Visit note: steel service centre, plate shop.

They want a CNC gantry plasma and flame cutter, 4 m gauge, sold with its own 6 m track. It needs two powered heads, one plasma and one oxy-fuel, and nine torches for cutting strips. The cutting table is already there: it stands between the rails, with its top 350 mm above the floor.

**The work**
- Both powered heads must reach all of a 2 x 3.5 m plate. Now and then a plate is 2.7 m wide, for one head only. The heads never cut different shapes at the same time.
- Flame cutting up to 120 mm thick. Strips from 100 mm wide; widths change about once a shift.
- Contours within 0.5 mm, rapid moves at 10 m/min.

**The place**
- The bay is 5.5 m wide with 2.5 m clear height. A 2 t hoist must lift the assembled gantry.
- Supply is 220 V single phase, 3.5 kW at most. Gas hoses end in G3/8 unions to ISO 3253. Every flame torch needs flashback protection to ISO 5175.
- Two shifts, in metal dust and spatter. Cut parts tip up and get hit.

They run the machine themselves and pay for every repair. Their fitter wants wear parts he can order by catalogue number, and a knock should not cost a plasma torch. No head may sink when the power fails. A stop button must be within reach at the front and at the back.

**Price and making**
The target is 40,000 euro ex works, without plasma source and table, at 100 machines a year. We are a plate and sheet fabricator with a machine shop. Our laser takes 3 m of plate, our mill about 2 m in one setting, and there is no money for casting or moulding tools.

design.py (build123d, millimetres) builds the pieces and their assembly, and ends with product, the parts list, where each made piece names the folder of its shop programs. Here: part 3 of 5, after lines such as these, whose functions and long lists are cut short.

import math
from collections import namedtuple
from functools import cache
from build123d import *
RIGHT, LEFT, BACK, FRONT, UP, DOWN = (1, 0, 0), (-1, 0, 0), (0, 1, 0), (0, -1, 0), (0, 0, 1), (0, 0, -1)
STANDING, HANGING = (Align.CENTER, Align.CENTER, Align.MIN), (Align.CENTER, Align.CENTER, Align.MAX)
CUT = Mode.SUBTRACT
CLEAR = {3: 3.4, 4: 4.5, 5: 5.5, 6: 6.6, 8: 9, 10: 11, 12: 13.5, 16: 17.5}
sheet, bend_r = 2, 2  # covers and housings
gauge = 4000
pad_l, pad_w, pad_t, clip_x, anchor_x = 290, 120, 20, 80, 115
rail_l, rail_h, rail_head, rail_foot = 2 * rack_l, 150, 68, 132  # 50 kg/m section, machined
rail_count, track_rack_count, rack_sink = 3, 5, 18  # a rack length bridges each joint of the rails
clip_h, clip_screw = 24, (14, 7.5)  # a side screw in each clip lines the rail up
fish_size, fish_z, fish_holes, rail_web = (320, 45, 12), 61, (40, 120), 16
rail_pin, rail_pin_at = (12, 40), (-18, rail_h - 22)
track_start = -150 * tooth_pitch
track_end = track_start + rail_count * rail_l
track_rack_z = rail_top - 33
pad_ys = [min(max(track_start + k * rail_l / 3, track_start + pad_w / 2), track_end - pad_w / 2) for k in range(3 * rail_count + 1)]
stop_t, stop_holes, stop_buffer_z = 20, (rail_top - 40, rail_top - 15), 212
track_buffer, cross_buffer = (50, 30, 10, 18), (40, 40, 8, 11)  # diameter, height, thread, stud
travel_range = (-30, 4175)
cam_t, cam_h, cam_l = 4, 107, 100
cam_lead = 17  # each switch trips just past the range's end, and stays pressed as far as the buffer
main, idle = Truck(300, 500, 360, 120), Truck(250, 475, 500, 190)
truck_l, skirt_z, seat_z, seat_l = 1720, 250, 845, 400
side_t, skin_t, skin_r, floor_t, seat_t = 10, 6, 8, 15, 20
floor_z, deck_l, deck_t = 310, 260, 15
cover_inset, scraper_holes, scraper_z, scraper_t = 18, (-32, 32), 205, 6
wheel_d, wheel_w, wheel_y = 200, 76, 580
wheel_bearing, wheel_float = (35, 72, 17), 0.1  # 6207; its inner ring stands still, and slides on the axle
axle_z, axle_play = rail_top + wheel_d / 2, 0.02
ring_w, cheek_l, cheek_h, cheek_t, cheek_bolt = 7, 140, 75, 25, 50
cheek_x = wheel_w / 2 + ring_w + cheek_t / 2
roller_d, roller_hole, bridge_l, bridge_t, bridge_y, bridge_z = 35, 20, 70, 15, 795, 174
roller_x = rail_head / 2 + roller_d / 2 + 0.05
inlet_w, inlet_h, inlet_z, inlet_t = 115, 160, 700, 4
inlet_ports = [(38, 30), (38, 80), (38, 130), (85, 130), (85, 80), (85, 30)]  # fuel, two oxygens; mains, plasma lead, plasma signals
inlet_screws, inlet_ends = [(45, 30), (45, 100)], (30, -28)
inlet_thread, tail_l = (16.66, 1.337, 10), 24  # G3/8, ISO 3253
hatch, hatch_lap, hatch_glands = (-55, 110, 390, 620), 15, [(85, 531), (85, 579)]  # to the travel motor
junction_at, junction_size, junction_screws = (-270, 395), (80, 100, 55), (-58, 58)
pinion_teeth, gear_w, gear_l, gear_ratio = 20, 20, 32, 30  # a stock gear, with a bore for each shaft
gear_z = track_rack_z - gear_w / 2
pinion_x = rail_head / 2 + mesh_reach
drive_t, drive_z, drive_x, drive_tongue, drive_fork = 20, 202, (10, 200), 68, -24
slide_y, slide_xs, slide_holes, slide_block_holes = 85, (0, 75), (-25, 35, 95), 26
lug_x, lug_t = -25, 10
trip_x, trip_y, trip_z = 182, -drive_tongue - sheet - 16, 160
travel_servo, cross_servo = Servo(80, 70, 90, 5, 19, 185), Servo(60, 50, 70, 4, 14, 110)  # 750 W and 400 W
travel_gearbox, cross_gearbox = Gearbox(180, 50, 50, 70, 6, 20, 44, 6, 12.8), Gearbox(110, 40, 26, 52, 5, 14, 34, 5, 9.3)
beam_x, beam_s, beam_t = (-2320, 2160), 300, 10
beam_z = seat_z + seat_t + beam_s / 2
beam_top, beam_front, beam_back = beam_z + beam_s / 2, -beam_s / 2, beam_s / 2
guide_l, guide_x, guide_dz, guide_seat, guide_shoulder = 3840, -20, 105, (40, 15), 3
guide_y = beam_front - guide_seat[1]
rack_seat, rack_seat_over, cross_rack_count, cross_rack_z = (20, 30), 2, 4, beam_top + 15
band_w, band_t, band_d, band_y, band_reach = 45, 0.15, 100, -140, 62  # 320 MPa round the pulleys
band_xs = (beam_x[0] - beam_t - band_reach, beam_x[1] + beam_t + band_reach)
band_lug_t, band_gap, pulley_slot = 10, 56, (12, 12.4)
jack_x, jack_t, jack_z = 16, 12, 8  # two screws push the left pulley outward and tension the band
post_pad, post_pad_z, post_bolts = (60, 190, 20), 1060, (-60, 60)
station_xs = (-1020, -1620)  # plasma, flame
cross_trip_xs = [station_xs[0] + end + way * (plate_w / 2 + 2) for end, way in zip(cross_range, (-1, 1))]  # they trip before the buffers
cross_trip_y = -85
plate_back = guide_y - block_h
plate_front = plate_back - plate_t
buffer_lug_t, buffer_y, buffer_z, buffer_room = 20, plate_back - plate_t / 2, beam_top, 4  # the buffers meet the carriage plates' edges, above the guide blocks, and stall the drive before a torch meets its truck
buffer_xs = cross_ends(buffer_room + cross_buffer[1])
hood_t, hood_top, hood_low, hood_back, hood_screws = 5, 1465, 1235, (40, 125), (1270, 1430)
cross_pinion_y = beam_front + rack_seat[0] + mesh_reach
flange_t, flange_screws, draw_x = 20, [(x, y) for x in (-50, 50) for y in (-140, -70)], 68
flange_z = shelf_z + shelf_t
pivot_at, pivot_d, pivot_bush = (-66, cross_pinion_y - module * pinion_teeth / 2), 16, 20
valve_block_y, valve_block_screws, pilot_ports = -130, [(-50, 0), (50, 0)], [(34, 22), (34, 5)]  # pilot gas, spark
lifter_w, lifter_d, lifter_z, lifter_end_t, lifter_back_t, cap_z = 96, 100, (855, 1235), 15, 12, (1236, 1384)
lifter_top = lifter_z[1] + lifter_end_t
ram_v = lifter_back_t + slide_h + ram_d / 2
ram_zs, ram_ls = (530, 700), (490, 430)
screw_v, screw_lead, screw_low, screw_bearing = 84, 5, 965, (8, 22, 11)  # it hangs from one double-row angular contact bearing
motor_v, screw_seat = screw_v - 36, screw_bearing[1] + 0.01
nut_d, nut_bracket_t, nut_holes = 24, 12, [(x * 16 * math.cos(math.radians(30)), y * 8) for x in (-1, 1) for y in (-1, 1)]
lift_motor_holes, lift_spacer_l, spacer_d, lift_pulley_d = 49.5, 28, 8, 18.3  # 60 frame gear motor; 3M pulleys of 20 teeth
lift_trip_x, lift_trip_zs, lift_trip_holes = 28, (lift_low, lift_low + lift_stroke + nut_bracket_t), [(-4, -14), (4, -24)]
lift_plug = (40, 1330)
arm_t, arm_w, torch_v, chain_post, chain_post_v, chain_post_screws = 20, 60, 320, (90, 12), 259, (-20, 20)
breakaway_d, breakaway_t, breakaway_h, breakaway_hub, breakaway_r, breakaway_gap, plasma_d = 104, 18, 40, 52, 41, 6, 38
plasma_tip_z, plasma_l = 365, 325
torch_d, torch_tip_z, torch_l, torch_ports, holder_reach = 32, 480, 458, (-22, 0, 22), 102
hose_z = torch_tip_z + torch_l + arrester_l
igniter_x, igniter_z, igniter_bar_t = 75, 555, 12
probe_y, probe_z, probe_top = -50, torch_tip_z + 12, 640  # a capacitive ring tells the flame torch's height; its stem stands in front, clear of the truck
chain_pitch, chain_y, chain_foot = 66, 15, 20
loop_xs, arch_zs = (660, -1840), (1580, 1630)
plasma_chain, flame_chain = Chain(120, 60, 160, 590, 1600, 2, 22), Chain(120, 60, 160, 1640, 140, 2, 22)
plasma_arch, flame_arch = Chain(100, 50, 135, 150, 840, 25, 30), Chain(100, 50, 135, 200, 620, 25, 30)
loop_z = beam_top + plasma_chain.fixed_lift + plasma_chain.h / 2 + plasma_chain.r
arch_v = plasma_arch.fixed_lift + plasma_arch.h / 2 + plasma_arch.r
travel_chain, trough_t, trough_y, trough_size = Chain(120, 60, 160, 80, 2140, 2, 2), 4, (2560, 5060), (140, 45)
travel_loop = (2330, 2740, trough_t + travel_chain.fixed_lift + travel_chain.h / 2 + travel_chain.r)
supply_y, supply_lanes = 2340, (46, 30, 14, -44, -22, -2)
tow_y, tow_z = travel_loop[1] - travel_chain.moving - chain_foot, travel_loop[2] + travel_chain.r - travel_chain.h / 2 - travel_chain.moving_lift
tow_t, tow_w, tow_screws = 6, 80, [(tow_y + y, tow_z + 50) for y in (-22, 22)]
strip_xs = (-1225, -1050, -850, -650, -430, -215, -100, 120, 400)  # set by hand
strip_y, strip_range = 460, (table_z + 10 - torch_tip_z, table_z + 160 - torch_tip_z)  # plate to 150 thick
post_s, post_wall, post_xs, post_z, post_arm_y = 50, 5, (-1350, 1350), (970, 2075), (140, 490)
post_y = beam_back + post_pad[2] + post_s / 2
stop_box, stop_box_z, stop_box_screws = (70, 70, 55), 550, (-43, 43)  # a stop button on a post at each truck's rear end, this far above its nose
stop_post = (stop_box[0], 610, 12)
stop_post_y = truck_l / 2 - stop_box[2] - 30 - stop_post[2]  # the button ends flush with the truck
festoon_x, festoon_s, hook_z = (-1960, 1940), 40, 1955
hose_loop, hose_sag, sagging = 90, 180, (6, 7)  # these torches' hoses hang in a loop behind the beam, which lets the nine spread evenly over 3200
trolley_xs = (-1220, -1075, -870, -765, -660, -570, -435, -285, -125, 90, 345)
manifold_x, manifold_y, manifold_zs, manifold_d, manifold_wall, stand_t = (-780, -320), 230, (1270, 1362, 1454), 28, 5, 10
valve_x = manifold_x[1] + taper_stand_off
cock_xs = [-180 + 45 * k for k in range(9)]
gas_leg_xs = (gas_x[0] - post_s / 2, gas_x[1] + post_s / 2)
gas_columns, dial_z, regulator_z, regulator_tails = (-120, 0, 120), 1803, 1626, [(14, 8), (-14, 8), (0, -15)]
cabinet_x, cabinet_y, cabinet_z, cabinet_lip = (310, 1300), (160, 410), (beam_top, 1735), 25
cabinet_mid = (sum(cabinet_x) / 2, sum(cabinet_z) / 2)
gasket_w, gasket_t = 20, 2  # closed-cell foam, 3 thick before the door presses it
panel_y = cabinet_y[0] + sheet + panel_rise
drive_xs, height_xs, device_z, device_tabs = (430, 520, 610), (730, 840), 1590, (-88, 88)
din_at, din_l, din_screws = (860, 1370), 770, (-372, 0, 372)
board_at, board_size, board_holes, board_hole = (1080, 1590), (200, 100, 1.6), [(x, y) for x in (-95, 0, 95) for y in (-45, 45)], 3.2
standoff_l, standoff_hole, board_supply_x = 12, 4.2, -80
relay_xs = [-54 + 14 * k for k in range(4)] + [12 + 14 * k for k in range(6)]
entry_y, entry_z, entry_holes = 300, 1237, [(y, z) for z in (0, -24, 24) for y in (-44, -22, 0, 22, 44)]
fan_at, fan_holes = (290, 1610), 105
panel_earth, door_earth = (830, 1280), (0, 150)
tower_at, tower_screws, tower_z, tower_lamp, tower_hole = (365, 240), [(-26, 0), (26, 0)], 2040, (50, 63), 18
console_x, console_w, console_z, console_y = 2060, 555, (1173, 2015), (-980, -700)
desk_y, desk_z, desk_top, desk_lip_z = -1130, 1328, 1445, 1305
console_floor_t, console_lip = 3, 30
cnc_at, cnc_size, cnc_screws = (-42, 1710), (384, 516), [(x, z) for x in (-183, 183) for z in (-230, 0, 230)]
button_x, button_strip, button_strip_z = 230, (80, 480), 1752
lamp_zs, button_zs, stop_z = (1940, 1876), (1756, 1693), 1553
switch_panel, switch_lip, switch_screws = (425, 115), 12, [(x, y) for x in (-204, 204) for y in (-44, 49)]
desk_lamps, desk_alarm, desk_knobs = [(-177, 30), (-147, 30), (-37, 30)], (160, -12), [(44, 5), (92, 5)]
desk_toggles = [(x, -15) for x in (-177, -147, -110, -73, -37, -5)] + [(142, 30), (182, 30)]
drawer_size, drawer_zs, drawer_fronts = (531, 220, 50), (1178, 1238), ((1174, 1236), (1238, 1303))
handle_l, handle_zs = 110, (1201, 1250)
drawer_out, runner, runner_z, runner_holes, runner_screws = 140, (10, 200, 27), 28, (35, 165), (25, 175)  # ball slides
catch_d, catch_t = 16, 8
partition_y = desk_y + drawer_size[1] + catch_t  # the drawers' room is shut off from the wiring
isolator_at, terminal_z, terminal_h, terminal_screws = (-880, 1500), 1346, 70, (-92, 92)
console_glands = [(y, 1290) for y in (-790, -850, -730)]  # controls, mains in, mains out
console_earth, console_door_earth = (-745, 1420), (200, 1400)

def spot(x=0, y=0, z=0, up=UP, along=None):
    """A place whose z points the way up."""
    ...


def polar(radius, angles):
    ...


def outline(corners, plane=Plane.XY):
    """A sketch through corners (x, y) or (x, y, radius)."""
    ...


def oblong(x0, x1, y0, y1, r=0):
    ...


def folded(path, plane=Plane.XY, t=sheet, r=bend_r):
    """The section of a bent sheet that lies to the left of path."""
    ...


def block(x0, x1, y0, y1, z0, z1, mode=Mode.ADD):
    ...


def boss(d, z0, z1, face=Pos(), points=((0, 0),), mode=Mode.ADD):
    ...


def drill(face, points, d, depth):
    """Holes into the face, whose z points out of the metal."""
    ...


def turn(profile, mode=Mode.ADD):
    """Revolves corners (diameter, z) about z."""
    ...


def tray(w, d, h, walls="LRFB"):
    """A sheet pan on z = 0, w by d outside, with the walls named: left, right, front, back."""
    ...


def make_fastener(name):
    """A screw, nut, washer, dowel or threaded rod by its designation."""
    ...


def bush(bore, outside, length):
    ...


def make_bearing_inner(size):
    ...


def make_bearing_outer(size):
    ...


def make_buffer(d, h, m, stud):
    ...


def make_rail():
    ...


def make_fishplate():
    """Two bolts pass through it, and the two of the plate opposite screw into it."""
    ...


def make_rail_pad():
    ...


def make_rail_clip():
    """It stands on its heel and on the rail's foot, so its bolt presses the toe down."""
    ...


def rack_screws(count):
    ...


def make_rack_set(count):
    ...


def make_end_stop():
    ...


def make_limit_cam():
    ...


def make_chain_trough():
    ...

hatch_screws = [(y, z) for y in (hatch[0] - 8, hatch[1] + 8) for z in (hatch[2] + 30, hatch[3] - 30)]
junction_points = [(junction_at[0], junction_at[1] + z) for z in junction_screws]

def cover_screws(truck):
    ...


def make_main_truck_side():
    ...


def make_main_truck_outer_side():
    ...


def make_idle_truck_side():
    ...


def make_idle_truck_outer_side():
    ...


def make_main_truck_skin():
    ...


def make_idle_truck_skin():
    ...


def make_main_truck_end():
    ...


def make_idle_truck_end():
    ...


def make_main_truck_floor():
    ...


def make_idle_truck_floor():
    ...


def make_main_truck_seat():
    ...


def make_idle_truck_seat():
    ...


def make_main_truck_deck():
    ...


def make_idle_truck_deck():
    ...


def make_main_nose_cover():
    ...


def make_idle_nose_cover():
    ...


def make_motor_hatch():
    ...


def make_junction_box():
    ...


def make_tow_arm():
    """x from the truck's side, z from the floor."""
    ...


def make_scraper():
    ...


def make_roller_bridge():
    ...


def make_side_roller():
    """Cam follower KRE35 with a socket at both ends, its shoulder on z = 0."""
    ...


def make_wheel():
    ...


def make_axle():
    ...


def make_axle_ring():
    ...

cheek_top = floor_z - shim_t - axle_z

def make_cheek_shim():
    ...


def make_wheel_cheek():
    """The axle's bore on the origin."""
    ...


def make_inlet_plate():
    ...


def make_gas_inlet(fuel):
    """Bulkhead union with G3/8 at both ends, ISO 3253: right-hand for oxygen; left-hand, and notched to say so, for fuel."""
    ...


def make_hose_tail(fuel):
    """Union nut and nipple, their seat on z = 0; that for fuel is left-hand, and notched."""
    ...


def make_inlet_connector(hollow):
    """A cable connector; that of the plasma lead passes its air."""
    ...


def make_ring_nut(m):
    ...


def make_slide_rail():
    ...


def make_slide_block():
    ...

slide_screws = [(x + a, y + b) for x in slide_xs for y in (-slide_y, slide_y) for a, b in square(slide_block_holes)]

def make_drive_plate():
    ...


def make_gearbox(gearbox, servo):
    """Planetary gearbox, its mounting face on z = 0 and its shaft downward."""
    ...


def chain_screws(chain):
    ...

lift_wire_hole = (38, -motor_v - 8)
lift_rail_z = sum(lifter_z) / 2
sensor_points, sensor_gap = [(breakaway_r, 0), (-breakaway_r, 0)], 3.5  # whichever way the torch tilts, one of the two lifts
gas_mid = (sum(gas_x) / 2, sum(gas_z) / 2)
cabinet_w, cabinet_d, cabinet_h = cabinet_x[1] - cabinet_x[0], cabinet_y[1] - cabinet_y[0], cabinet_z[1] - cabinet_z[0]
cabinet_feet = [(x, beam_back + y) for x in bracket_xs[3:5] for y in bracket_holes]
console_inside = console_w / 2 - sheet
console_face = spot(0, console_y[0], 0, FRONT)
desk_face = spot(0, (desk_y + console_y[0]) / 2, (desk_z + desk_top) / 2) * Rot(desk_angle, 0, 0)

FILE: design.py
def make_console_partition():
    top, back = desk_lip_z + sheet, partition_y + sheet
    with BuildPart() as p:
        extrude(folded([(back, console_z[0] + console_floor_t), (back, top), (desk_y + sheet, top)], Plane.YZ), console_inside, both=True)
        drill(spot(y=partition_y, up=FRONT), [(0, z + runner_z) for z in drawer_zs], CLEAR[4], sheet)
    return p.part


def make_drawer_runner():
    """The outer member of a ball slide: its back on x = 0, its front on y = 0; a tab at the front stops the inner one."""
    (t, length, h), race = runner, 8.55
    with BuildPart() as p:
        extrude(outline([(0, -h / 2), (t - 1, -h / 2), (t - 1, -race), (t - 2.5, -race - 1.5), (t - 4, -race), (3, -race), (3, race), (t - 4, race), (t - 2.5, race + 1.5), (t - 1, race), (t - 1, h / 2), (0, h / 2)], Plane.XZ), -length)
        block(3, t - 5, 0, 4, -race, race)
        drill(spot(3, up=RIGHT), [(y, 0) for y in runner_holes], 4, 3)
    return p.part


def make_drawer_slide():
    """The inner member, with the two tabs that meet the stop."""
    (t, length, _), race = runner, 8.5
    half = [(t, race), (t - 1, race), (t - 2.5, race + 1.5), (t - 4, race), (t - 4.5, race)]
    with BuildPart() as p:
        extrude(outline(half + [(x, -z) for x, z in half[::-1]], Plane.XZ), -length)
        for side in (-1, 1):
            block(3.5, t - 4.5, drawer_out + 4, drawer_out + 8, side * 4, side * 8)
        drill(spot(t, up=RIGHT), [(y, 0) for y in runner_screws], 4, 4.5)
    return p.part


def make_drawer_catch():
    """Pot magnet, its thread on z = 0."""
    with BuildPart() as p:
        boss(catch_d, 0, catch_t)
        drill(spot(up=DOWN), [(0, 0)], 4, 6)
    return p.part


def make_drawer():
    with BuildPart() as p:
        tray(*drawer_size)
        drill(spot(y=-drawer_size[1] / 2, up=FRONT), [(x * handle_l / 2, z - low) for x in (-1, 1) for z, low in zip(handle_zs, drawer_zs)], CLEAR[4], sheet)
        drill(spot(drawer_size[0] / 2, -drawer_size[1] / 2, runner_z, RIGHT), [(y, 0) for y in runner_screws], CLEAR[4], drawer_size[0])
    return p.part


def drawer_front(level):
    with BuildPart() as p:
        extrude(outline(oblong(-console_w / 2, console_w / 2, *drawer_fronts[level], 2)), sheet)
        drill(spot(z=sheet), [(x * handle_l / 2, handle_zs[level]) for x in (-1, 1)], CLEAR[4], sheet)
        if level:
            extrude(outline(oblong(-230, 230, 1259, 1292, 2)), sheet, mode=CUT)  # keyboard slot
    return p.part


def make_lower_drawer_front():
    return drawer_front(0)


def make_upper_drawer_front():
    return drawer_front(1)


def make_handle():
    with BuildPart() as p:
        boss(10, -handle_l / 2 - 6, handle_l / 2 + 6, spot(z=22, up=RIGHT))
        boss(8, 0, 22, points=[(-handle_l / 2, 0), (handle_l / 2, 0)])
        drill(spot(up=DOWN), [(-handle_l / 2, 0), (handle_l / 2, 0)], 4, 10)
    return p.part


cnc_screen = (-179, 179, -50, 236)


def make_cnc_unit():
    """Panel computer; the back of its bezel on z = 0."""
    w, h = cnc_size[0] / 2, cnc_size[1] / 2
    with BuildPart() as p:
        extrude(outline(oblong(-w, w, -h, h, 6)), 12)
        block(-173, 173, -238, 238, -70, 0)
        block(-120, 120, -230, -190, -84, -70)  # sockets
        block(*cnc_screen, 8, 12, CUT)
        block(-w, w, -61, -57, 12, 13.5)  # the seam between screen and keyboard
        extrude(outline(oblong(-168, -124, -250, -122, 14), Plane.XY.offset(9)), 3, mode=CUT)
        block(-168, -124, -187.5, -184.5, 9, 12)
        for y in (-218, -154):
            block(-149, -143, y - 7, y + 7, 0, 9, CUT)  # USB ports
        boss(24, 12, 14, points=[(-146 + 42 * k, -86) for k in range(8)])
        for x in range(3):
            for y in range(3):
                block(-24 + 26 * x, -2 + 26 * x, -248 + 25 * y, -227 + 25 * y, 12, 14)
        drill(spot(up=DOWN), cnc_screws, 4, 7)
    return p.part


def make_cnc_screen():
    with BuildPart() as p:
        block(*[edge + room for edge, room in zip(cnc_screen, (1.5, -1.5, 1.5, -1.5))], 8, 9)
    return p.part


def make_cnc_keys():
    with BuildPart() as p:
        for x0, columns, rows in ((-114, 3, 5), (-22, 4, 2), (98, 3, 5)):
            block(x0, x0 + 24 * columns, -120 - 25 * rows, -120, 12, 12.5)
            with Locations((x0 + 12 * columns, -120 - 12.5 * rows, 12.5)), GridLocations(24, 25, columns, rows):
                Box(19, 20, 1.5, align=STANDING)
        boss(22, 12, 14, points=[(66, -196), (66, -232)])
    return p.part


def make_button_strip():
    w, h = button_strip
    with BuildPart() as p:
        extrude(outline(oblong(-w / 2, w / 2, button_strip_z - h / 2, button_strip_z + h / 2, 8)), sheet)
        drill(spot(z=sheet), [(0, z) for z in lamp_zs], 12.2, sheet)
        drill(spot(z=sheet), [(0, z) for z in (*button_zs, stop_z)], 22.5, sheet)
    return p.part


def make_switch_panel():
    w, h = switch_panel
    with BuildPart() as p:
        extrude(folded([(-h / 2, switch_lip), (-h / 2, 0), (h / 2, 0)], Plane.YZ), w / 2, both=True)
        drill(spot(z=sheet), [*desk_lamps, desk_alarm, *desk_knobs], 12.2, sheet)
        drill(spot(z=sheet), desk_toggles, 6.2, sheet)
        drill(spot(z=sheet), switch_screws, CLEAR[4], sheet)
    return p.part


def make_panel_device(m, head, height, behind):
    """A lamp, button or knob that a ring nut holds in the panel, whose face is z = 0."""
    with BuildPart() as p:
        turn([(0, -behind), (m, -behind), (m, 0), (head, 0), (head, height / 3), (head * 0.85, height / 3), (head * 0.8, height, min(height / 3, 4)), (0, height)])
    return p.part


def make_stop_button():
    with BuildPart() as p:
        turn([(0, -50), (22, -50), (22, 0), (28, 0), (28, 16), (40, 18), (40, 30, 6), (0, 30)])
    return p.part


def make_stop_collar():
    return bush(22.5, 60, 1.5)


def make_toggle():
    """Its shoulder on z = 0."""
    with BuildPart() as p:
        block(-6.5, 6.5, -4, 4, -10, 0)
        block(-5, 5, -0.4, 0.4, -15, -10)
        boss(6, 0, 8)
        turn([(0, 8), (2.5, 8), (4, 20, 1.5), (0, 20)])
    return p.part


def make_console_gland():
    with BuildPart() as p:
        turn([(15, -12), (22, -12), (22, 0), (30, 0), (30, 18), (22, 24), (15, 24)])
    return p.part


# ---------------------------------------------------------------- places

placed, pieces = {}, {}


def copies(name, shape, places):
    """Puts a piece at each place, and keeps the places for the order of assembly."""
    placed.setdefault(name, []).extend(places)
    return [place * shape for place in places]


def screws(name, designation, places):
    pieces[name] = {"bought": designation}
    return copies(name, make_fastener(designation), places)


def on(frames, *places):
    return [frame * place for frame in frames for place in places]


def at(points, z=0, up=UP):
    return [spot(x, y, z, up) for x, y in points]


sides = [Pos(gauge / 2, 0, 0), Pos(-gauge / 2, 0, 0) * Rot(0, 0, 180)]
main_side, idle_side = sides[:1], sides[1:]
both_ends = [Rot(0, 0, 0), Rot(0, 0, 180)]
along_track = lambda ys: [Pos(0, y, 0) * side for side in sides for y in ys]
pads = along_track(pad_ys)
track_middles = along_track([(track_start + track_end) / 2])
rail_joints = along_track([track_start + k * rail_l for k in range(1, rail_count)])
fishplates = on(rail_joints, *on(both_ends, spot(rail_web / 2, 0, pad_t + fish_z, RIGHT)))
clips = on(pads, *on(both_ends, Pos(clip_x, 0, pad_t)))
end_stops = [stop for x in (gauge / 2, -gauge / 2) for stop in (spot(x, track_start, 0, FRONT), spot(x, track_end, 0, BACK, LEFT))]
trip_faces = on(sides, spot(trip_x, -drive_tongue - sheet, trip_z, FRONT))
flanks = [side * spot(truck.width / 2, up=RIGHT) for side, truck in zip(sides, (main, idle))]  # the trucks' outer faces
truck_glands = on(flanks, *at(hatch_glands, sheet))
noses = on(sides, *on(both_ends, spot(0, side_t - truck_l / 2, 0, FRONT)))
bridges = on(main_side, *on(both_ends, Pos(0, bridge_y, bridge_z)))
axles = on(sides, spot(0, -wheel_y, axle_z, RIGHT), spot(0, wheel_y, axle_z, RIGHT))
wheel_seats = on(axles, Pos(0, 0, -wheel_w / 2), Pos(0, 0, wheel_w / 2 - wheel_bearing[2]))
cheeks = on(axles, Pos(0, 0, -cheek_x), Pos(0, 0, cheek_x))
slides = on(sides, spot(0, -slide_y, skirt_z, DOWN), spot(0, slide_y, skirt_z, DOWN))
drive_top, drive_mid = drive_z + drive_t, drive_z + drive_t / 2
travel_boxes = on(sides, Pos(pinion_x, 0, drive_top))
travel_motors = on(travel_boxes, Pos(0, 0, travel_gearbox.length) * Rot(0, 0, -90))
travel_pinions = on(sides, Pos(pinion_x, 0, gear_z))
tensioners = on(sides, spot(lug_x, 0, drive_mid, LEFT))
inlet_plates = [sides[0] * Pos(main.width / 2, 0, inlet_z), spot(travel_loop[0] + inlet_h / 2, supply_y, 0, LEFT, UP)]  # on the truck, and on the floor
inlets = lambda *ports: on(on(inlet_plates, spot(up=FRONT)), *at([inlet_ports[k] for k in ports]))
hose_tails = lambda *ports: on(inlets(*ports), Pos(0, 0, inlet_ends[0]), spot(z=inlet_ends[1], up=DOWN))
guides = [spot(guide_x, guide_y, beam_z + dz, FRONT) for dz in (-guide_dz, guide_dz)]
band_ends = [Pos(band_xs[0], band_y, beam_z), Pos(band_xs[1], band_y, beam_z) * Rot(0, 180, 0)]
pulleys = [Pos(x, band_y, beam_z) for x in band_xs]
jacks = on(on(pulleys[:1], Rot(0, 0, 0), Rot(180, 0, 0)), spot(jack_x, 0, band_gap / 2 + band_lug_t, RIGHT))
cross_buffers = [spot(x, buffer_y, buffer_z, way) for x, way in zip(buffer_xs, (RIGHT, LEFT))]
cross_switches = [Pos(x, cross_trip_y, beam_top) for x in cross_trip_xs]
post_pads = [spot(x, beam_back, post_pad_z, BACK, LEFT) for x in post_xs + gas_leg_xs]
stations = [Pos(x, 0, 0) for x in station_xs]
plasma_station = stations[:1]
plates = on(stations, spot(0, plate_back, 0, FRONT))
sunk = lambda t: t - 6.5  # the seat of an M6 head in its counterbore
cross_box = stations[0] * Pos(0, cross_pinion_y, flange_z + flange_t)
cross_motor = cross_box * Pos(0, 0, cross_gearbox.length) * Rot(0, 0, -90)
cross_pinion = stations[0] * Pos(0, cross_pinion_y, cross_rack_z - gear_w / 2)
draw = stations[0] * spot(draw_x, plate_front, flange_z + flange_t / 2, FRONT)
spring_seats, pivot = tensioners + [draw], stations[0] * Pos(*pivot_at, flange_z)
lifters = on(stations, Pos(0, plate_front, 0))
lifter_faces = on(lifters, spot(0, -lifter_back_t, 0, FRONT))
lift_screws, lift_motors = on(lifters, Pos(0, -screw_v, 0)), on(lifters, Pos(0, -motor_v, lifter_top + lift_spacer_l))
lift_seats = on(lift_screws, Pos(0, 0, lifter_top - screw_bearing[2]))
lift_rails = on(lifter_faces, Pos(0, lift_rail_z) * Rot(0, 0, 90))
lift_switches = on(lifter_faces, *[Pos(lift_trip_x, z) for z in lift_trip_zs])
rams = [lifter * Pos(0, 0, z) for lifter, z in zip(lifters, ram_zs)]
ram_tops = [ram * Pos(0, 0, length) for ram, length in zip(rams, ram_ls)]
ram_feet = on(rams, Pos(0, -ram_v, 0))
ball_nuts = on(ram_tops, Pos(0, -screw_v, nut_bracket_t))
breakaway = rams[0] * Pos(0, -torch_v, breakaway_gap)
plasma_tip, flame_tip = lifters[0] * Pos(0, -torch_v, plasma_tip_z), lifters[1] * Pos(0, -torch_v, torch_tip_z)
flame_holder = rams[1] * Pos(0, -torch_v, -arm_t) * Rot(0, 0, 180)
igniter_bar = lifters[1] * Pos(0, -torch_v, igniter_z)
valve_block = stations[1] * Pos(0, valve_block_y, hood_top)
chain_places = [spot(loop_xs[0], chain_y, loop_z, FRONT), spot(loop_xs[1], chain_y, loop_z, BACK, LEFT)] + [lifter * spot(0, -arch_v, z, RIGHT, UP) for lifter, z in zip(lifters, arch_zs)]
feet = lambda place, chain: [place * spot(-run - chain_foot, y - chain.h / 2 - lift + 6, z, BACK) for run, y, lift in ((chain.fixed, -chain.r, chain.fixed_lift), (chain.moving, chain.r, chain.moving_lift)) for z in chain_screws(chain)]
chain_feet = [foot for place, chain in zip(chain_places, (plasma_chain, flame_chain, plasma_arch, flame_arch)) for foot in feet(place, chain)]
travel_chain_place = spot(*travel_loop, RIGHT)
strips = [Pos(x, 0, 0) for x in strip_xs]
flame_torches = [flame_tip * Rot(0, 0, 180)] + on(strips, Pos(0, strip_y, torch_tip_z))
stop_posts = [spot(way * (gauge / 2 + truck.width / 2 - stop_post[0] / 2), stop_post_y, truck.nose, BACK, LEFT) for way, truck in ((1, main), (-1, idle))]
stop_boxes = on(stop_posts, Pos(0, stop_box_z, stop_post[2]))
manifolds = [Pos(sum(manifold_x) / 2, manifold_y, z) for z in manifold_zs]
gas_face = [spot(gas_mid[0] + x, post_y - post_s / 2, 0, FRONT) for x in gas_columns]
cabinet = Pos(cabinet_mid[0], cabinet_y[0], cabinet_mid[1])
on_panel = lambda x, z: spot(x, panel_y, z, BACK, LEFT)
din_xs = dict(terminals=720, fuses=980, safety=1030, supply=1080, contactor=1140, filter=1192, breaker=1226)
on_din = lambda name: [on_panel(din_xs[name], din_at[1])]
entries = [spot(x, entry_y, entry_z, way) for x, way in zip(cabinet_x, (LEFT, RIGHT))]
vent, fan = spot(cabinet_x[0] + sheet, *fan_at, RIGHT), spot(cabinet_x[1] - sheet, *fan_at, LEFT)
cabinet_back = cabinet * spot(0, cabinet_d, 0, BACK)
console = Pos(console_x, 0, 0)
console_back, console_left = console * spot(0, console_y[1], 0, BACK, LEFT), console * spot(-console_w / 2, up=RIGHT)
cabinet_door, console_door = on([cabinet_back, console_back], Pos(0, 0, gasket_t))
earths = [on_panel(*panel_earth), cabinet_door * spot(*door_earth, 0, DOWN), console_left * Pos(*console_earth, sheet), console_door * spot(*console_door_earth, 0, DOWN)]  # on the inner faces
cnc = console * console_face * Pos(*cnc_at)
button_face, desk = console * console_face * Pos(button_x, 0, sheet), console * desk_face * Pos(0, 0, sheet)
console_right = [spot(console_x + console_w / 2, y, z, RIGHT) for y, z in (isolator_at, *console_glands)]
console_din = spot(console_x - console_inside, sum(console_y) / 2, terminal_z, RIGHT)
drawer_face = console * spot(0, desk_y, 0, FRONT)
runners = on([console * Pos(0, desk_y, z + runner_z) for z in drawer_zs], *[Rot(0, a, 0) * Pos(-console_inside, 0, 0) for a in (0, 180)])
catches = [console * spot(0, partition_y, z + runner_z, FRONT) for z in drawer_zs]


# ---------------------------------------------------------------- cable ways

def route(d, finish, *runs):
    """A cable through corners, each run (body, corner, ...); a corner is rounded to 3.2 d, or to its fourth number."""
    corners = [(run[0], Vector(*c[:3]), c[3] if len(c) > 3 else 3.2 * d) for run in runs for c in run[1:]]
    legs = [b[1] - a[1] for a, b in zip(corners, corners[1:])]
    ways = [leg.normalized() for leg in legs]
    cuts = [0] + [c[2] * math.tan(math.radians(a.get_angle(b)) / 2) for c, a, b in zip(corners[1:], ways, ways[1:])] + [0]
    through = []
    for k, (leg, way) in enumerate(zip(legs, ways)):
        fit = min(1, leg.length / max(cuts[k] + cuts[k + 1], 1e-6))
        for body, point in ((corners[k][0], corners[k][1] + way * cuts[k] * fit), (corners[k + 1][0], corners[k + 1][1] - way * cuts[k + 1] * fit)):
            if not through or (point - Vector(*through[-1][1])).length > 1:
                through.append([body, [round(v, 1) for v in point], [round(v, 3) for v in way]])
    return {"d": d, "finish": finish, "through": through}


BLUE, RED, BLACK, WHITE, GREY = "#1f62c4 rubber", "#c81e32 rubber", "black rubber", "white plastic", "grey plastic"
EARTH = "#9cc020 plastic"
GASES = (RED, BLUE, BLUE)  # fuel, preheat oxygen, cutting oxygen
chain_low, chain_high = loop_z - plasma_chain.r, loop_z + plasma_chain.r
torch_y = plate_front - torch_v


def through_plasma_chain(y, x_in):
    far, r = loop_xs[0] + plasma_chain.r, plasma_chain.r
    return (x_in, y, chain_low), (far, y, chain_low, r), (far, y, chain_high, r)


def round_flame_loop(y):
    far, r = loop_xs[1] - flame_chain.r, flame_chain.r
    return (far, y, chain_low, r), (far, y, chain_high, r)


def from_cabinet(side, hole, x, z=device_z - 80):
    """Down from the gear at x, and out through one hole of the left (0) or right (1) cable entry."""
    y, low = entry_y + entry_holes[hole][0], entry_z + entry_holes[hole][1]
    return y, low, ((x, y, z), (x, y, low))


def along_brackets(side, hole, d, start):
    """From a cable entry down onto the rear brackets, to which it is tied: its lane there, and the corners so far."""
    (_, y, z), way, low = start[-1], (-1, 1)[side], beam_top + d / 2
    lane = y + ((0, 11, 5)[hole // 5] if side else 40)
    return lane, low, (*start, (cabinet_x[side] + way * 60, y, z), (cabinet_x[side] + way * 220, lane, low))


def from_inlet(port, y, z, x):
    """The slack loop outside the right truck, up to a lane on the beam."""
    px, pz = gauge / 2 + main.width / 2 + inlet_ports[port][0], inlet_z + inlet_ports[port][1]
    return (px, -inlet_ends[0] - tail_l * (port < len(GASES)), pz), (px, -130 - 14 * port, pz), (x - 30, -130 - 14 * port, 250 + 25 * port), (x, y, 250 + 25 * port), (x, y, z)


def supply_lines():
    """From the plate on the floor, through the travel chain, to the back of the truck's inlets."""
    (x, y, z), r, out = travel_loop, travel_chain.r, []
    for port, (d, finish) in enumerate([(14, gas) for gas in GASES] + [(12, WHITE), (22, WHITE), (8, GREY)]):
        end, start = (tuple((place * Pos(0, 0, inlet_ends[1] - tail_l * (port < len(GASES)))).position) for place in inlets(port))
        lane = x + supply_lanes[port]
        out.append(route(d, finish, ("track", start, (start[0], start[1] + 70, start[2]), (lane, trough_y[0] + 30, z - r), (lane, y + r, z - r, r), (lane, y + r, z + r, r)),
                         ("gantry", (lane, tow_y - 110, z + r), (end[0], tow_y - 130, end[2]), end)))
    return out


def power_cables():
    x0, x1 = station_xs
    out = []
    for side, way, x, truck, body in ((1, 1, drive_xs[2], main, "right drive"), (0, -1, drive_xs[0], idle, "left drive")):
        for hole, d, drop, (gland_y, gland_z) in zip((3, 4), (10, 8), (48, 16), hatch_glands):
            y, z, start = along_brackets(side, hole, d, from_cabinet(side, hole, x + 3 * d - 27)[2])
            lane, end, socket_z = way * (gauge / 2 + truck.width / 2 + 115), way * (gauge / 2 + pinion_x), drive_top + travel_gearbox.length + travel_servo.length - drop
            out.append(route(d, BLACK, ("gantry", *start, (lane, y, z), (lane, y, gland_z), (lane, way * gland_y, gland_z)),
                             (body, (end, way * gland_y, gland_z), (end, way * (travel_servo.flange / 2 + 12), socket_z))))
    for hole, d, lane, drop in ((0, 9, 10, 48), (1, 7, 24, 16)):
        y, z, start = from_cabinet(0, hole, drive_xs[1] + 3 * d - 24)
        socket_z = flange_z + flange_t + cross_gearbox.length + cross_servo.length - drop
        out.append(route(d, BLACK, ("gantry", *start, (-lane, y, z), *through_plasma_chain(lane, -lane)), ("plasma carriage", (x0, lane, chain_high)), ("cross drive", (x0, lane, socket_z), (x0, cross_pinion_y + cross_servo.flange / 2 + 12, socket_z))))
    to_plug = lambda x, lane: ((x + 15, lane, chain_high), (x + 15, lane, lift_plug[1]), (x + lift_plug[0], -40, lift_plug[1]), (x + lift_plug[0], plate_back + 40, lift_plug[1]))
    y, z, start = from_cabinet(0, 5, height_xs[0])
    out.append(route(8, BLACK, ("gantry", *start, (-40, y, z), *through_plasma_chain(40, -40)), ("plasma carriage", *to_plug(x0, 40))))
    y, z, start = from_cabinet(0, 6, height_xs[1])
    out.append(route(8, BLACK, ("gantry", *start, (-90, y, z), (-90, 36, chain_low)), ("flame carriage", *round_flame_loop(36), *to_plug(x1, 36))))
    for x, body in zip(station_xs, ("plasma carriage", "flame carriage")):
        start, hole = (x + lift_plug[0], plate_back - 12, lift_plug[1]), (x + lift_wire_hole[0], plate_front + lift_wire_hole[1])
        out.append(route(3, RED, (body, start, (start[0], plate_front - motor_v, start[2]), (x + 26, plate_front - motor_v, start[2]))))
        for z in lift_trip_zs:
            out.append(route(3, BLACK, (body, start, (*hole, start[2]), (*hole, z - 20), (hole[0], plate_front - lifter_back_t - 5, z - 20), (x + lift_trip_x + 8, plate_front - lifter_back_t - 5, z))))
    y, z, start = from_cabinet(0, 7, height_xs[0] + 20)
    top, sensor_top = arch_zs[0] + plasma_arch.r, ram_zs[0] + sensor_gap + 46
    out.append(route(5, BLACK, ("gantry", *start, (-55, y, z), *through_plasma_chain(54, -55)), ("plasma carriage", (x0 + 30, 54, chain_high), (x0 + 30, -200, chain_high + 25), (x0 + 30, -330, top), (x0 + 30, torch_y, top, plasma_arch.r)),
                     ("plasma ram", (x0 + 30, torch_y, 700), (x0 + breakaway_r, torch_y, 640), (x0 + breakaway_r, torch_y, sensor_top))))
    out.append(route(3, BLACK, ("plasma ram", (x0 + breakaway_r, torch_y, 620), (x0 + breakaway_r, torch_y + 28, 620), (x0 - breakaway_r, torch_y + 28, 620), (x0 - breakaway_r, torch_y, 610), (x0 - breakaway_r, torch_y, sensor_top))))
    y, z, start = from_cabinet(0, 12, height_xs[1] + 20)
    arch = arch_zs[1] + flame_arch.r
    out.append(route(5, BLACK, ("gantry", *start, (-100, y, z), (-100, 24, chain_low)), ("flame carriage", *round_flame_loop(24), (x1 - 50, 24, chain_high), (x1 - 50, -185, chain_high + 25), (x1 - 37, -220, chain_high + 70), (x1 - 37, -330, arch), (x1 - 37, torch_y, arch, flame_arch.r)),
                     ("flame ram", (x1 - 37, torch_y, 1000), (x1 - 50, torch_y, 900), (x1 - 50, torch_y, 850), (x1, torch_y + probe_y, 720), (x1, torch_y + probe_y, probe_top))))
    out.append(route(22, WHITE, ("gantry", *from_inlet(4, 136, beam_top + 12, 2340), (-50, 136, beam_top + 12), *through_plasma_chain(-20, -50)),
                     ("plasma carriage", (x0, -20, chain_high), (x0, -200, chain_high + 25), (x0, -330, top), (x0, torch_y, top, plasma_arch.r)), ("plasma ram", (x0, torch_y, plasma_tip_z + plasma_l))))
    y, z, start = along_brackets(1, 7, 8, from_cabinet(1, 7, height_xs[0] + 35)[2])
    out.append(route(8, GREY, ("gantry", *start, *from_inlet(5, y, z, 2355)[::-1])))
    (_, (y_in, z_gland), (y_out, _)), switch = console_glands, (console_x + console_w / 2 - 50, *isolator_at)
    out.append(route(12, WHITE, ("gantry", *from_inlet(3, 190, 1200, 2310), (2395, 100, 1200), (2395, -560, 1200), (2415, -740, 990), (2425, y_in, 990), (2425, y_in, z_gland), (2230, y_in, z_gland), (2230, switch[1] + 6, switch[2] - 5), (switch[0], switch[1] + 6, switch[2] - 5))))
    x, (y, z, _) = din_xs["terminals"] + 193, from_cabinet(1, 6, 0)
    y, z, start = along_brackets(1, 6, 12, ((x, panel_y + 35, din_at[1] - 25), (x, panel_y + 35, z + 50), (x, y, z)))
    out.append(route(12, WHITE, ("gantry", (switch[0], switch[1] - 6, switch[2] + 5), (2190, switch[1] - 6, switch[2] + 5), (2190, y_out, 1450), (2190, y_out, z_gland), (2395, y_out, z_gland), (2395, y_out, 1040), (2385, -640, 1040), (2365, -540, z), (2365, y, z), *start[::-1])))
    return out

def control_cables():
    out, board_low = [], board_at[1] - board_size[1] / 2
    row_low, row_high = din_at[1] - 25, din_at[1] + 25
    row = lambda side, hole, dx: from_cabinet(side, hole, din_xs["terminals"] + dx, row_low)
    drop = lambda start: ((start[1][0], panel_y + 25, row_low), (start[1][0], panel_y + 25, start[1][2] + 55), (*start[1][:2], start[1][2] + 45), start[1])
    y, z, start = along_brackets(1, 0, 12, drop(row(1, 0, 180)[2]))
    gland = (console_x + console_w / 2, *console_glands[0])
    out.append(route(12, WHITE, ("gantry", *start, (2380, y, z), (2380, -560, z), (2400, -680, 1010), (2410, gland[1], 1010), (2410, *gland[1:]), (2100, *gland[1:]), (1950, gland[1], terminal_z), (console_x - console_inside + 48, gland[1], terminal_z))))
    y, z, start = along_brackets(1, 1, 6, drop(row(1, 1, 60)[2]))
    x = beam_x[1] - 10  # beyond the plasma chain's run
    out.append(route(6, GREY, ("gantry", *start, (x, y, z), (x, 190, z), (x, 136, z + 36), (x, 85, z), (x, cross_trip_y, z), (cross_trip_xs[1] + 27, cross_trip_y, z))))
    y, z, start = along_brackets(1, 2, 6, drop(row(1, 2, 30)[2]))
    x, (box_y, box_z), switch_y = gauge / 2 + trip_x, junction_at, trip_y + 4
    box_z -= junction_size[1] / 2
    out.append(route(6, GREY, ("gantry", *start, (2280, y, z), (2280, y, 300), (x, 150, 300), (x, box_y + 25, 300), (x, box_y + 25, box_z))))
    out.append(route(6, GREY, ("gantry", (x, box_y - 25, box_z), (x, box_y - 25, 240)), ("right drive", (x, switch_y, 240), (x, switch_y, trip_z + 27))))
    y, z, start = along_brackets(0, 11, 6, drop(row(0, 11, 0)[2]))
    out.append(route(6, GREY, ("gantry", *start, (-x, y, z), (-x, y, 260)), ("left drive", (-x, -switch_y, 260), (-x, -switch_y, trip_z + 27))))
    for place, truck, side, hole, dx in zip(stop_boxes, (main, idle), (1, 0), (8, 10), (90, -30)):
        lane, low, start = along_brackets(side, hole, 6, drop(row(side, hole, dx)[2]))
        x, y, z = tuple(place.position)
        inner, y, nose = x - math.copysign(50, x), y + 14, truck.nose + 5  # down onto the truck's nose, round the post and up its back
        out.append(route(6, GREY, ("gantry", *start, (inner, lane, low), (inner, truck.toe + 40, nose), (inner, y, nose), (x, y, nose), (x, y, z - stop_box[1] / 2))))
    y, z, start = row(0, 8, -60)
    out.append(route(6, GREY, ("gantry", *drop(start), (-130, y, z), (-130, -54, beam_top + 4), (cross_trip_xs[0], -54, beam_top + 4), (cross_trip_xs[0], cross_trip_y + 12, beam_top + 4))))
    y, z, start = row(0, 2, -90)
    out.append(route(7, GREY, ("gantry", *drop(start), (-110, y, z), (-110, 52, chain_low)), ("flame carriage", *round_flame_loop(52), (station_xs[1] + 30, 52, chain_high), (station_xs[1] + 30, valve_block_y + 35, chain_high))))
    coil_x = valve_x + 65
    for k, (level, (dy, dz)) in enumerate(zip(manifold_zs, polar(3.2, (90, 210, 330)))):
        y, z, start = row(0, 9, -150 - 15 * k)
        y, z, x = y + dy, z + dz, coil_x + 6 * k
        out.append(route(5, GREY, ("gantry", *drop(((start[0][0], y, 0), (start[0][0], y, z))), (x, y, z), (x, y, level + 40), (x, manifold_y + 20, level + 40))))
    link = lambda d, finish, a, za, b, zb, z, y=panel_y + 35: route(d, finish, ("gantry", (a, y, za), (a, y, z), (b, y, z), (b, y, zb)))
    top, low, row_x = din_at[1] + 42, din_at[1] - 42, din_xs["terminals"]
    out.append(link(6, BLACK, row_x + 204, row_low, din_xs["breaker"], low, low - 62))
    out.append(link(4, BLACK, din_xs["breaker"], top, din_xs["filter"], top, top + 30))
    out.append(link(4, BLACK, din_xs["filter"], low, din_xs["contactor"], low, low - 30))
    out.append(link(4, BLACK, din_xs["filter"] + 10, low, din_xs["supply"], low - 18, low - 50))
    out.append(link(3, BLUE, din_xs["safety"], low - 8, din_xs["contactor"] - 12, low, low - 40, panel_y + 55))
    out.append(link(3, BLUE, row_x + 160, row_high, din_xs["safety"], top + 8, top + 30, panel_y + 25))
    out += [link(6, BLACK, din_xs["contactor"] - 14 + 8 * k, top, x, device_z - 80, top + 45 + 8 * k, panel_y + 40) for k, x in enumerate(drive_xs)]
    fuse_x, fuse_top = din_xs["fuses"], din_at[1] + 30
    out.append(link(5, RED, din_xs["supply"] - 20, low - 18, fuse_x, din_at[1] - 30, low - 50, panel_y + 20))
    out.append(link(4, RED, fuse_x + 12, fuse_top, din_xs["safety"] - 7, top + 8, top + 24, panel_y + 40))
    out += [link(3, RED, fuse_x - 20 + 8 * k, fuse_top, row_x + 200 - 8 * k, row_high, top + 5 * k, panel_y + 32) for k in range(3)]
    out += [link(4, BLUE, din_xs["safety"] - 6 + 6 * k, low - 8, x - 6, device_z - 80, low - 30 - 6 * k, panel_y + 62) for k, x in enumerate(drive_xs)]  # safe torque off
    out += [link(4, RED, din_xs["safety"] - 7 + 7 * k, top + 8, x, device_z - 80, top + 60 + 6 * k, panel_y + 55) for k, x in enumerate(height_xs)]
    out += [link(6, GREY, row_x - 195 + 40 * k, row_high, x + 20, device_z - 80, top + 25 + 8 * k, panel_y + 29) for k, x in enumerate(drive_xs + height_xs)]
    out.append(link(4, RED, din_xs["safety"] + 7, top + 8, board_at[0] - board_supply_x, board_low, top + 80, panel_y + 16))
    for k, x in enumerate(relay_xs[::-1]):
        out.append(link(3.5, BLUE, row_x + 150 - 10 * k, row_high, board_at[0] - x, board_low, top + 28 + 5 * k, panel_y + 15))
        out.append(link(3.5, RED, row_x + 205 - 4 * k, row_high, board_at[0] - x, board_low + board_size[1], board_low + board_size[1] + 14 + 4 * k, panel_y + 15))
    out.append(route(4, RED, ("gantry", (fuse_x + 20, panel_y + 30, fuse_top), (fuse_x + 20, panel_y + 30, top + 60), (fuse_x + 20, 260, top + 60), (cabinet_x[1] - 24, 260, top + 60), (cabinet_x[1] - 24, 260, fan_at[1] - 60))))
    out.append(route(6, GREY, ("gantry", (row_x + 190, panel_y + 29, row_high), (row_x + 190, panel_y + 29, 1710), (row_x + 130, tower_at[1], 1710), (*tower_at, 1710), (*tower_at, tower_z))))
    row_x, row_y, row_top = console_x - console_inside + 30, sum(console_y) / 2, terminal_z + terminal_h / 2
    devices = ((button_x, stop_z, 46.5), (button_x, button_zs[1], 38), (button_x, button_zs[0], 38), (button_x, lamp_zs[1], 23), (button_x, lamp_zs[0], 23), (cnc_at[0], cnc_at[1] - 210, 84))
    for k, (x, z, deep) in enumerate(devices):
        y = row_y + 15 + 10 * k
        out.append(route(4, RED, ("gantry", (row_x, y, row_top), (row_x, y, 1435), (console_x + x, y, 1435), (console_x + x, y, z), (console_x + x, console_y[0] + deep, z))))
    for k, ((x, y), deep) in enumerate(sorted([(at, 25) for at in (*desk_lamps, *desk_knobs, desk_alarm)] + [(at, 17) for at in desk_toggles])):
        ends, lane = [tuple((desk * Pos(x, y, -z)).position) for z in (deep, 50)], row_y - 70 + 6 * k
        out.append(route(3, RED, ("gantry", *ends, (ends[1][0], -940, 1405), (ends[1][0], lane, 1405), (row_x, lane, 1405), (row_x, lane, row_top))))
    return out


def earth_wires():
    """The mains cables' earth cores to the console's earth terminals; from those and the cabinet's to a stud on each housing and door, and to the beam."""
    panel, door, wall, back = ([tuple((stud * Pos(0, 0, z)).position) for z in (5, 45)] for stud in earths)
    row_x, row_y, row_z, foot = din_xs["terminals"] + 135, panel_y + 25, din_at[1] - 25, (*cabinet_feet[2], cabinet_z[0] + 10)
    x, y, low = console_x - console_inside + 30, sum(console_y) / 2 + 78, terminal_z - terminal_h / 2
    _, (y_in, z), (y_out, _) = console_glands
    return [route(4, EARTH, ("gantry", *corners)) for corners in (
        [(2280, y_in, z), (2240, y_in, z - 20), (x, y - 10, z - 20), (x, y - 10, low)],
        [(2240, y_out, z), (2200, y_out, z - 20), (x, y, z - 20), (x, y, low)],
        [(row_x, row_y, row_z), (row_x, panel_y + 45, panel_earth[1]), *panel[::-1]],
        [*panel, (780, 300, 1250), *door[::-1]],
        [*panel, (panel_earth[0], panel_y + 45, 1200), (*foot[:2], 1200), foot],
        [(x, y, low + terminal_h), (x, y, console_earth[1]), *wall[::-1]],
        [*wall, (1850, -790, 1400), *back[::-1]])]


def gas_hoses():
    out, x1, tail_y = [], station_xs[1], post_y - post_s / 2 + sheet + 80
    for k, (finish, column, level, port) in enumerate(zip(GASES, gas_columns[::-1], manifold_zs, torch_ports)):
        tails = [(gas_mid[0] + column + x, regulator_z + z) for x, z in regulator_tails]
        down = lambda x, z, y, low: ((x, tail_y, z), (x, tail_y + 60, z), (x, tail_y + 60, 1290), (x, y + 30, 1290), (x - 110, y, low))
        x, z = tails[0]
        out.append(route(14, finish, ("gantry", *from_inlet(k, 380 + 16 * k, 1260, 2325), (x, 380 + 16 * k, 1260), (x, 380 + 16 * k, z), (x, tail_y, z))))
        x, y = gas_mid[0] + column, tail_y - 32
        out.append(route(6, finish, ("gantry", (x, y, regulator_z + 35), (x, y, dial_z), (x, y - 30, dial_z))))
        y, low = (90, 112, 114)[k], beam_top + (9, 26, 43)[k]
        out.append(route(16, finish, ("gantry", *down(*tails[1], y, low), (120 - 30 * k, y, low), (-60, manifold_y, level), (valve_x + 125, manifold_y, level))))
        y, low, lane = (92, 110, 118)[k], beam_top + (23, 7, 7)[k], -25 + 17 * k
        out.append(route(12, finish, ("gantry", *down(*tails[2], y, low), (-70 - 15 * k, y, low), (-70 - 15 * k, lane, chain_low)),
                         ("flame carriage", *round_flame_loop(lane), (x1 - port, lane, chain_high), (x1 - port, lane, hood_top + 130), (x1 - port, valve_block_y + 45, hood_top + 130))))
        top = arch_zs[1] + flame_arch.r
        out.append(route(12, finish, ("flame carriage", (x1 - port, valve_block_y - 20, hood_top + 180), (x1 - port, valve_block_y - 20, top + 25, 60), (x1 - port, -380, top), (x1 - port, torch_y, top, flame_arch.r)),
                         ("flame ram", (x1 - port, torch_y, hose_z))))
        hangers = [(0,), (1,), (2,), (3,), (4,), (5,), (6,), (7, 8), (9, 10)]
        for n, (cock, x_torch) in enumerate(zip(cock_xs, strip_xs)):
            x_cock, y = sum(manifold_x) / 2 + cock, strip_y + 13 * (k - 1)
            z, way = level + manifold_d / 2 + 30, 1 if x_torch >= x_cock else -1
            corners = [(x_cock, manifold_y + 28, z), (x_cock, y, z, 45)]
            if n + 1 in sagging:
                corners += [(x, y, z - hose_sag, hose_loop / 2) for x in (x_cock, x_cock - hose_loop)]
            for h in hangers[n]:
                x = trolley_xs[h]
                if h != hangers[n][0]:
                    corners += [((trolley_xs[h - 1] + x + side * hose_loop) / 2, y, 1330, hose_loop / 2) for side in (-way, way)]
                elif abs(x - x_cock) > 250:
                    corners.append((x - way * 95, y, z, 45))
                corners += [(x - way * 60, y, hook_z - 4, 55), (x + way * 60, y, hook_z - 4, 55)]
            out.append(route(11, finish, ("gantry", *corners, (corners[-1][0] + way * 20, y, 1400, 200)), (f"strip torch {n + 1}", (x_torch + port, strip_y, 1150, 80), (x_torch + port, strip_y, hose_z))))
    pilot, plug = x1 + igniter_x, igniter_z - 21
    tails = ([(pilot, torch_y, 920), (pilot, torch_y, igniter_z + 215)], [(pilot + 25, torch_y + 8, 920), (pilot + 25, torch_y, plug), (pilot + 8, torch_y, plug)])
    for (x, y), d, finish, lane, tail in zip(pilot_ports, (9, 5), (RED, BLACK), (8, -8), tails):
        top = arch_zs[1] + flame_arch.r + lane
        out.append(route(d, finish, ("flame carriage", (x1 + x, valve_block_y + y, hood_top + 180), (x1 + x, valve_block_y + y, top + 25, 60), (x1 + 36, -380, top), (x1 + 36, torch_y - lane, top, flame_arch.r + lane)),
                         ("flame ram", (x1 + 36, torch_y - lane, 1010), *tail)))
    return out


if __name__ == "__main__":
    assembly = Compound(children=[
        *copies("Rail pad", make_rail_pad(), pads),  # Rail pad
        *copies("Rail", make_rail(), on(along_track([track_start + (k + 0.5) * rail_l for k in range(rail_count)]), Pos(0, 0, pad_t))),  # Rail
        *screws("Rail dowel", "ISO2338 12x40", on(rail_joints, spot(rail_pin_at[0], -rail_pin[1] / 2, pad_t + rail_pin_at[1], BACK))),  # Rail dowel
        *copies("Fishplate", make_fishplate(), fishplates),  # Fishplate
        *screws("Fishplate bolt", "ISO4017 M12x40", on(fishplates, *[Pos(x, 0, fish_size[2]) for x in fish_holes])),  # Fishplate bolt
        *copies("Rail clip", make_rail_clip(), clips),  # Rail clip
        *screws("Clip bolt", "ISO4017 M12x40", on(clips, Pos(0, 0, clip_h))),  # Clip bolt
        *screws("Clip side screw", "ISO4026 M8x35", on(clips, spot(rail_foot / 2 - clip_x + 35, *clip_screw, RIGHT))),  # Clip side screw
        *copies("Track rack", make_rack_set(track_rack_count), on(track_middles, spot(rail_head / 2, 0, track_rack_z, RIGHT))),  # Track rack
        *screws("Track rack screw", "ISO4762 M6x60", on(track_middles, *[spot(rack_sink - rail_head / 2, y, track_rack_z, LEFT) for y in rack_screws(track_rack_count)])),  # Track rack screw
        *copies("End stop", make_end_stop(), end_stops),  # End stop
        *screws("End stop screw", "ISO4762 M10x35", on(end_stops, *[Pos(0, z, stop_t) for z in stop_holes])),  # End stop screw
        *copies("Track buffer", make_buffer(*track_buffer), on(end_stops, spot(0, stop_buffer_z, 0, DOWN))),  # Track buffer
        *copies("Limit cam", make_limit_cam(), on(along_track([end + way * (cam_l / 2 - cam_lead) for end, way in zip(travel_range, (-1, 1))]), Pos(trip_x - cam_t / 2, trip_y, 0))),  # Limit cam
        *copies("Chain trough", make_chain_trough(), [Pos(travel_loop[0], 0, 0)]),  # Chain trough

        *copies("Main truck side", make_main_truck_side(), on(main_side, spot(-main.width / 2, up=RIGHT))),  # Main truck side
        *copies("Main truck outer side", make_main_truck_outer_side(), on(flanks[:1], Pos(0, 0, -side_t))),  # Main truck outer side
        *copies("Idle truck side", make_idle_truck_side(), on(idle_side, spot(-idle.width / 2, up=RIGHT))),  # Idle truck side
        *copies("Idle truck outer side", make_idle_truck_outer_side(), on(flanks[1:], Pos(0, 0, -side_t))),  # Idle truck outer side
        *copies("Main truck skin", make_main_truck_skin(), on(main_side, *both_ends)),  # Main truck skin
        *copies("Idle truck skin", make_idle_truck_skin(), on(idle_side, *both_ends)),  # Idle truck skin
        *copies("Main truck end", make_main_truck_end(), noses[:2]),  # Main truck end
        *copies("Idle truck end", make_idle_truck_end(), noses[2:]),  # Idle truck end
        *copies("Main truck floor", make_main_truck_floor(), on(main_side, Pos(0, 0, floor_z))),  # Main truck floor
        *copies("Idle truck floor", make_idle_truck_floor(), on(idle_side, Pos(0, 0, floor_z))),  # Idle truck floor
        *copies("Main truck seat", make_main_truck_seat(), on(main_side, Pos(0, 0, seat_z - seat_t))),  # Main truck seat
        *copies("Idle truck seat", make_idle_truck_seat(), on(idle_side, Pos(0, 0, seat_z - seat_t))),  # Idle truck seat
        *copies("Main truck deck", make_main_truck_deck(), on(main_side, Pos(0, 0, skirt_z))),  # Main truck deck
        *copies("Idle truck deck", make_idle_truck_deck(), on(idle_side, Pos(0, 0, skirt_z))),  # Idle truck deck
        *copies("Main nose cover", make_main_nose_cover(), on(noses[:2], Pos(0, 0, side_t))),  # Main nose cover
        *copies("Idle nose cover", make_idle_nose_cover(), on(noses[2:], Pos(0, 0, side_t))),  # Idle nose cover
        *screws("Nose cover screw", "ISO7380 M6x12", on(noses[:2], *at(cover_screws(main), side_t + sheet)) + on(noses[2:], *at(cover_screws(idle), side_t + sheet))),  # Nose cover screw
        *copies("Motor hatch", make_motor_hatch(), flanks),  # Motor hatch
        *screws("Hatch screw", "ISO7380 M5x10", on(flanks, *at(hatch_screws, sheet))),  # Hatch screw
        *copies("Hatch gland", make_console_gland(), truck_glands),  # Hatch gland
        *copies("Gland nut", make_ring_nut(22), on(truck_glands, spot(z=-sheet, up=DOWN))),  # Gland nut
        *copies("Junction box", make_junction_box(), on(flanks[:1], Pos(*junction_at))),  # Junction box
        *screws("Junction box screw", "ISO7380 M5x12", on(flanks[:1], *at(junction_points, 4))),  # Junction box screw
        *copies("Tow arm", make_tow_arm(), on(main_side, Pos(main.width / 2, 0, 0))),  # Tow arm
        *screws("Tow arm screw", "ISO4762 M8x16", on(flanks[:1], *at(tow_screws, tow_t))),  # Tow arm screw
        *copies("Scraper", make_scraper(), on(noses, Pos(0, 0, -scraper_t))),  # Scraper
        *screws("Scraper screw", "ISO7380 M6x16", on(noses, *[Pos(x, scraper_z, side_t) for x in scraper_holes])),  # Scraper screw
        *copies("Roller bridge", make_roller_bridge(), bridges),  # Roller bridge
        *copies("Side roller", make_side_roller(), on(bridges, Pos(-roller_x, 0, 0), Pos(roller_x, 0, 0))),  # Side roller
        *screws("Side roller washer", "ISO7089 M16", on(bridges, Pos(-roller_x, 0, bridge_t), Pos(roller_x, 0, bridge_t))),  # Side roller washer
        *screws("Side roller nut", "ISO4035 M16x1.5", on(bridges, Pos(-roller_x, 0, bridge_t + 3), Pos(roller_x, 0, bridge_t + 3))),  # Side roller nut
        *copies("Wheel", make_wheel(), axles),  # Wheel
        *copies("Axle", make_axle(), axles),  # Axle
        *copies("Wheel bearing inner", make_bearing_inner(wheel_bearing), wheel_seats),  # Wheel bearing inner
        *copies("Wheel bearing outer", make_bearing_outer(wheel_bearing), wheel_seats),  # Wheel bearing outer
        *copies("Axle ring", make_axle_ring(), on(axles, Pos(0, 0, -wheel_w / 2 - ring_w), Pos(0, 0, wheel_w / 2))),  # Axle ring
        *copies("Wheel cheek", make_wheel_cheek(), cheeks),  # Wheel cheek
        *copies("Cheek shim", make_cheek_shim(), on(cheeks, spot(0, cheek_top, 0, BACK))),  # Cheek shim
        *screws("Cheek bolt", "ISO4762 M12x90", on(cheeks, *[spot(x, cheek_top - cheek_h, 0, FRONT) for x in (-cheek_bolt, cheek_bolt)])),  # Cheek bolt
        *screws("Axle set screw", "ISO4026 M8x16", on(cheeks, spot(0, (axle_play - wheel_bearing[0]) / 2 - 16, 0, FRONT))),  # Axle set screw
        *copies("Inlet plate", make_inlet_plate(), inlet_plates),  # Inlet plate
        *screws("Inlet screw", "ISO4762 M8x12", on(inlet_plates[:1], *[spot(inlet_t, y, z, RIGHT) for y, z in inlet_screws])),  # Inlet screw
        *copies("Fuel inlet coupling", make_gas_inlet(True), inlets(0)),  # Fuel inlet coupling
        *copies("Inlet coupling", make_gas_inlet(False), inlets(1, 2)),  # Inlet coupling
        *copies("Mains inlet", make_inlet_connector(False), inlets(3)),  # Mains inlet
        *copies("Plasma inlet", make_inlet_connector(True), inlets(4)),  # Plasma inlet
        *copies("Signal inlet", make_inlet_connector(False), inlets(5)),  # Signal inlet
        *copies("Inlet nut", make_ring_nut(22), on(inlets(*range(len(inlet_ports))), spot(z=-inlet_t, up=DOWN))),  # Inlet nut
        *copies("Fuel hose tail", make_hose_tail(True), hose_tails(0)),  # Fuel hose tail
        *copies("Oxygen hose tail", make_hose_tail(False), hose_tails(1, 2)),  # Oxygen hose tail

        *copies("Slide rail", make_slide_rail(), on(slides, Pos(slide_holes[1], 0, 0))),  # Slide rail
        *screws("Slide rail screw", "ISO4762 M4x20", on(slides, *[Pos(x, 0, 9) for x in slide_holes])),  # Slide rail screw
        *copies("Slide block", make_slide_block(), on(slides, *[Pos(x, 0, 0) for x in slide_xs])),  # Slide block
        *copies("Drive plate", make_drive_plate(), on(sides, Pos(0, 0, drive_z))),  # Drive plate
        *screws("Slide block screw", "ISO4762 M4x25", on(sides, *at(slide_screws, drive_z, DOWN))),  # Slide block screw
        *copies("Travel gearbox", make_gearbox(travel_gearbox, travel_servo), travel_boxes),  # Travel gearbox
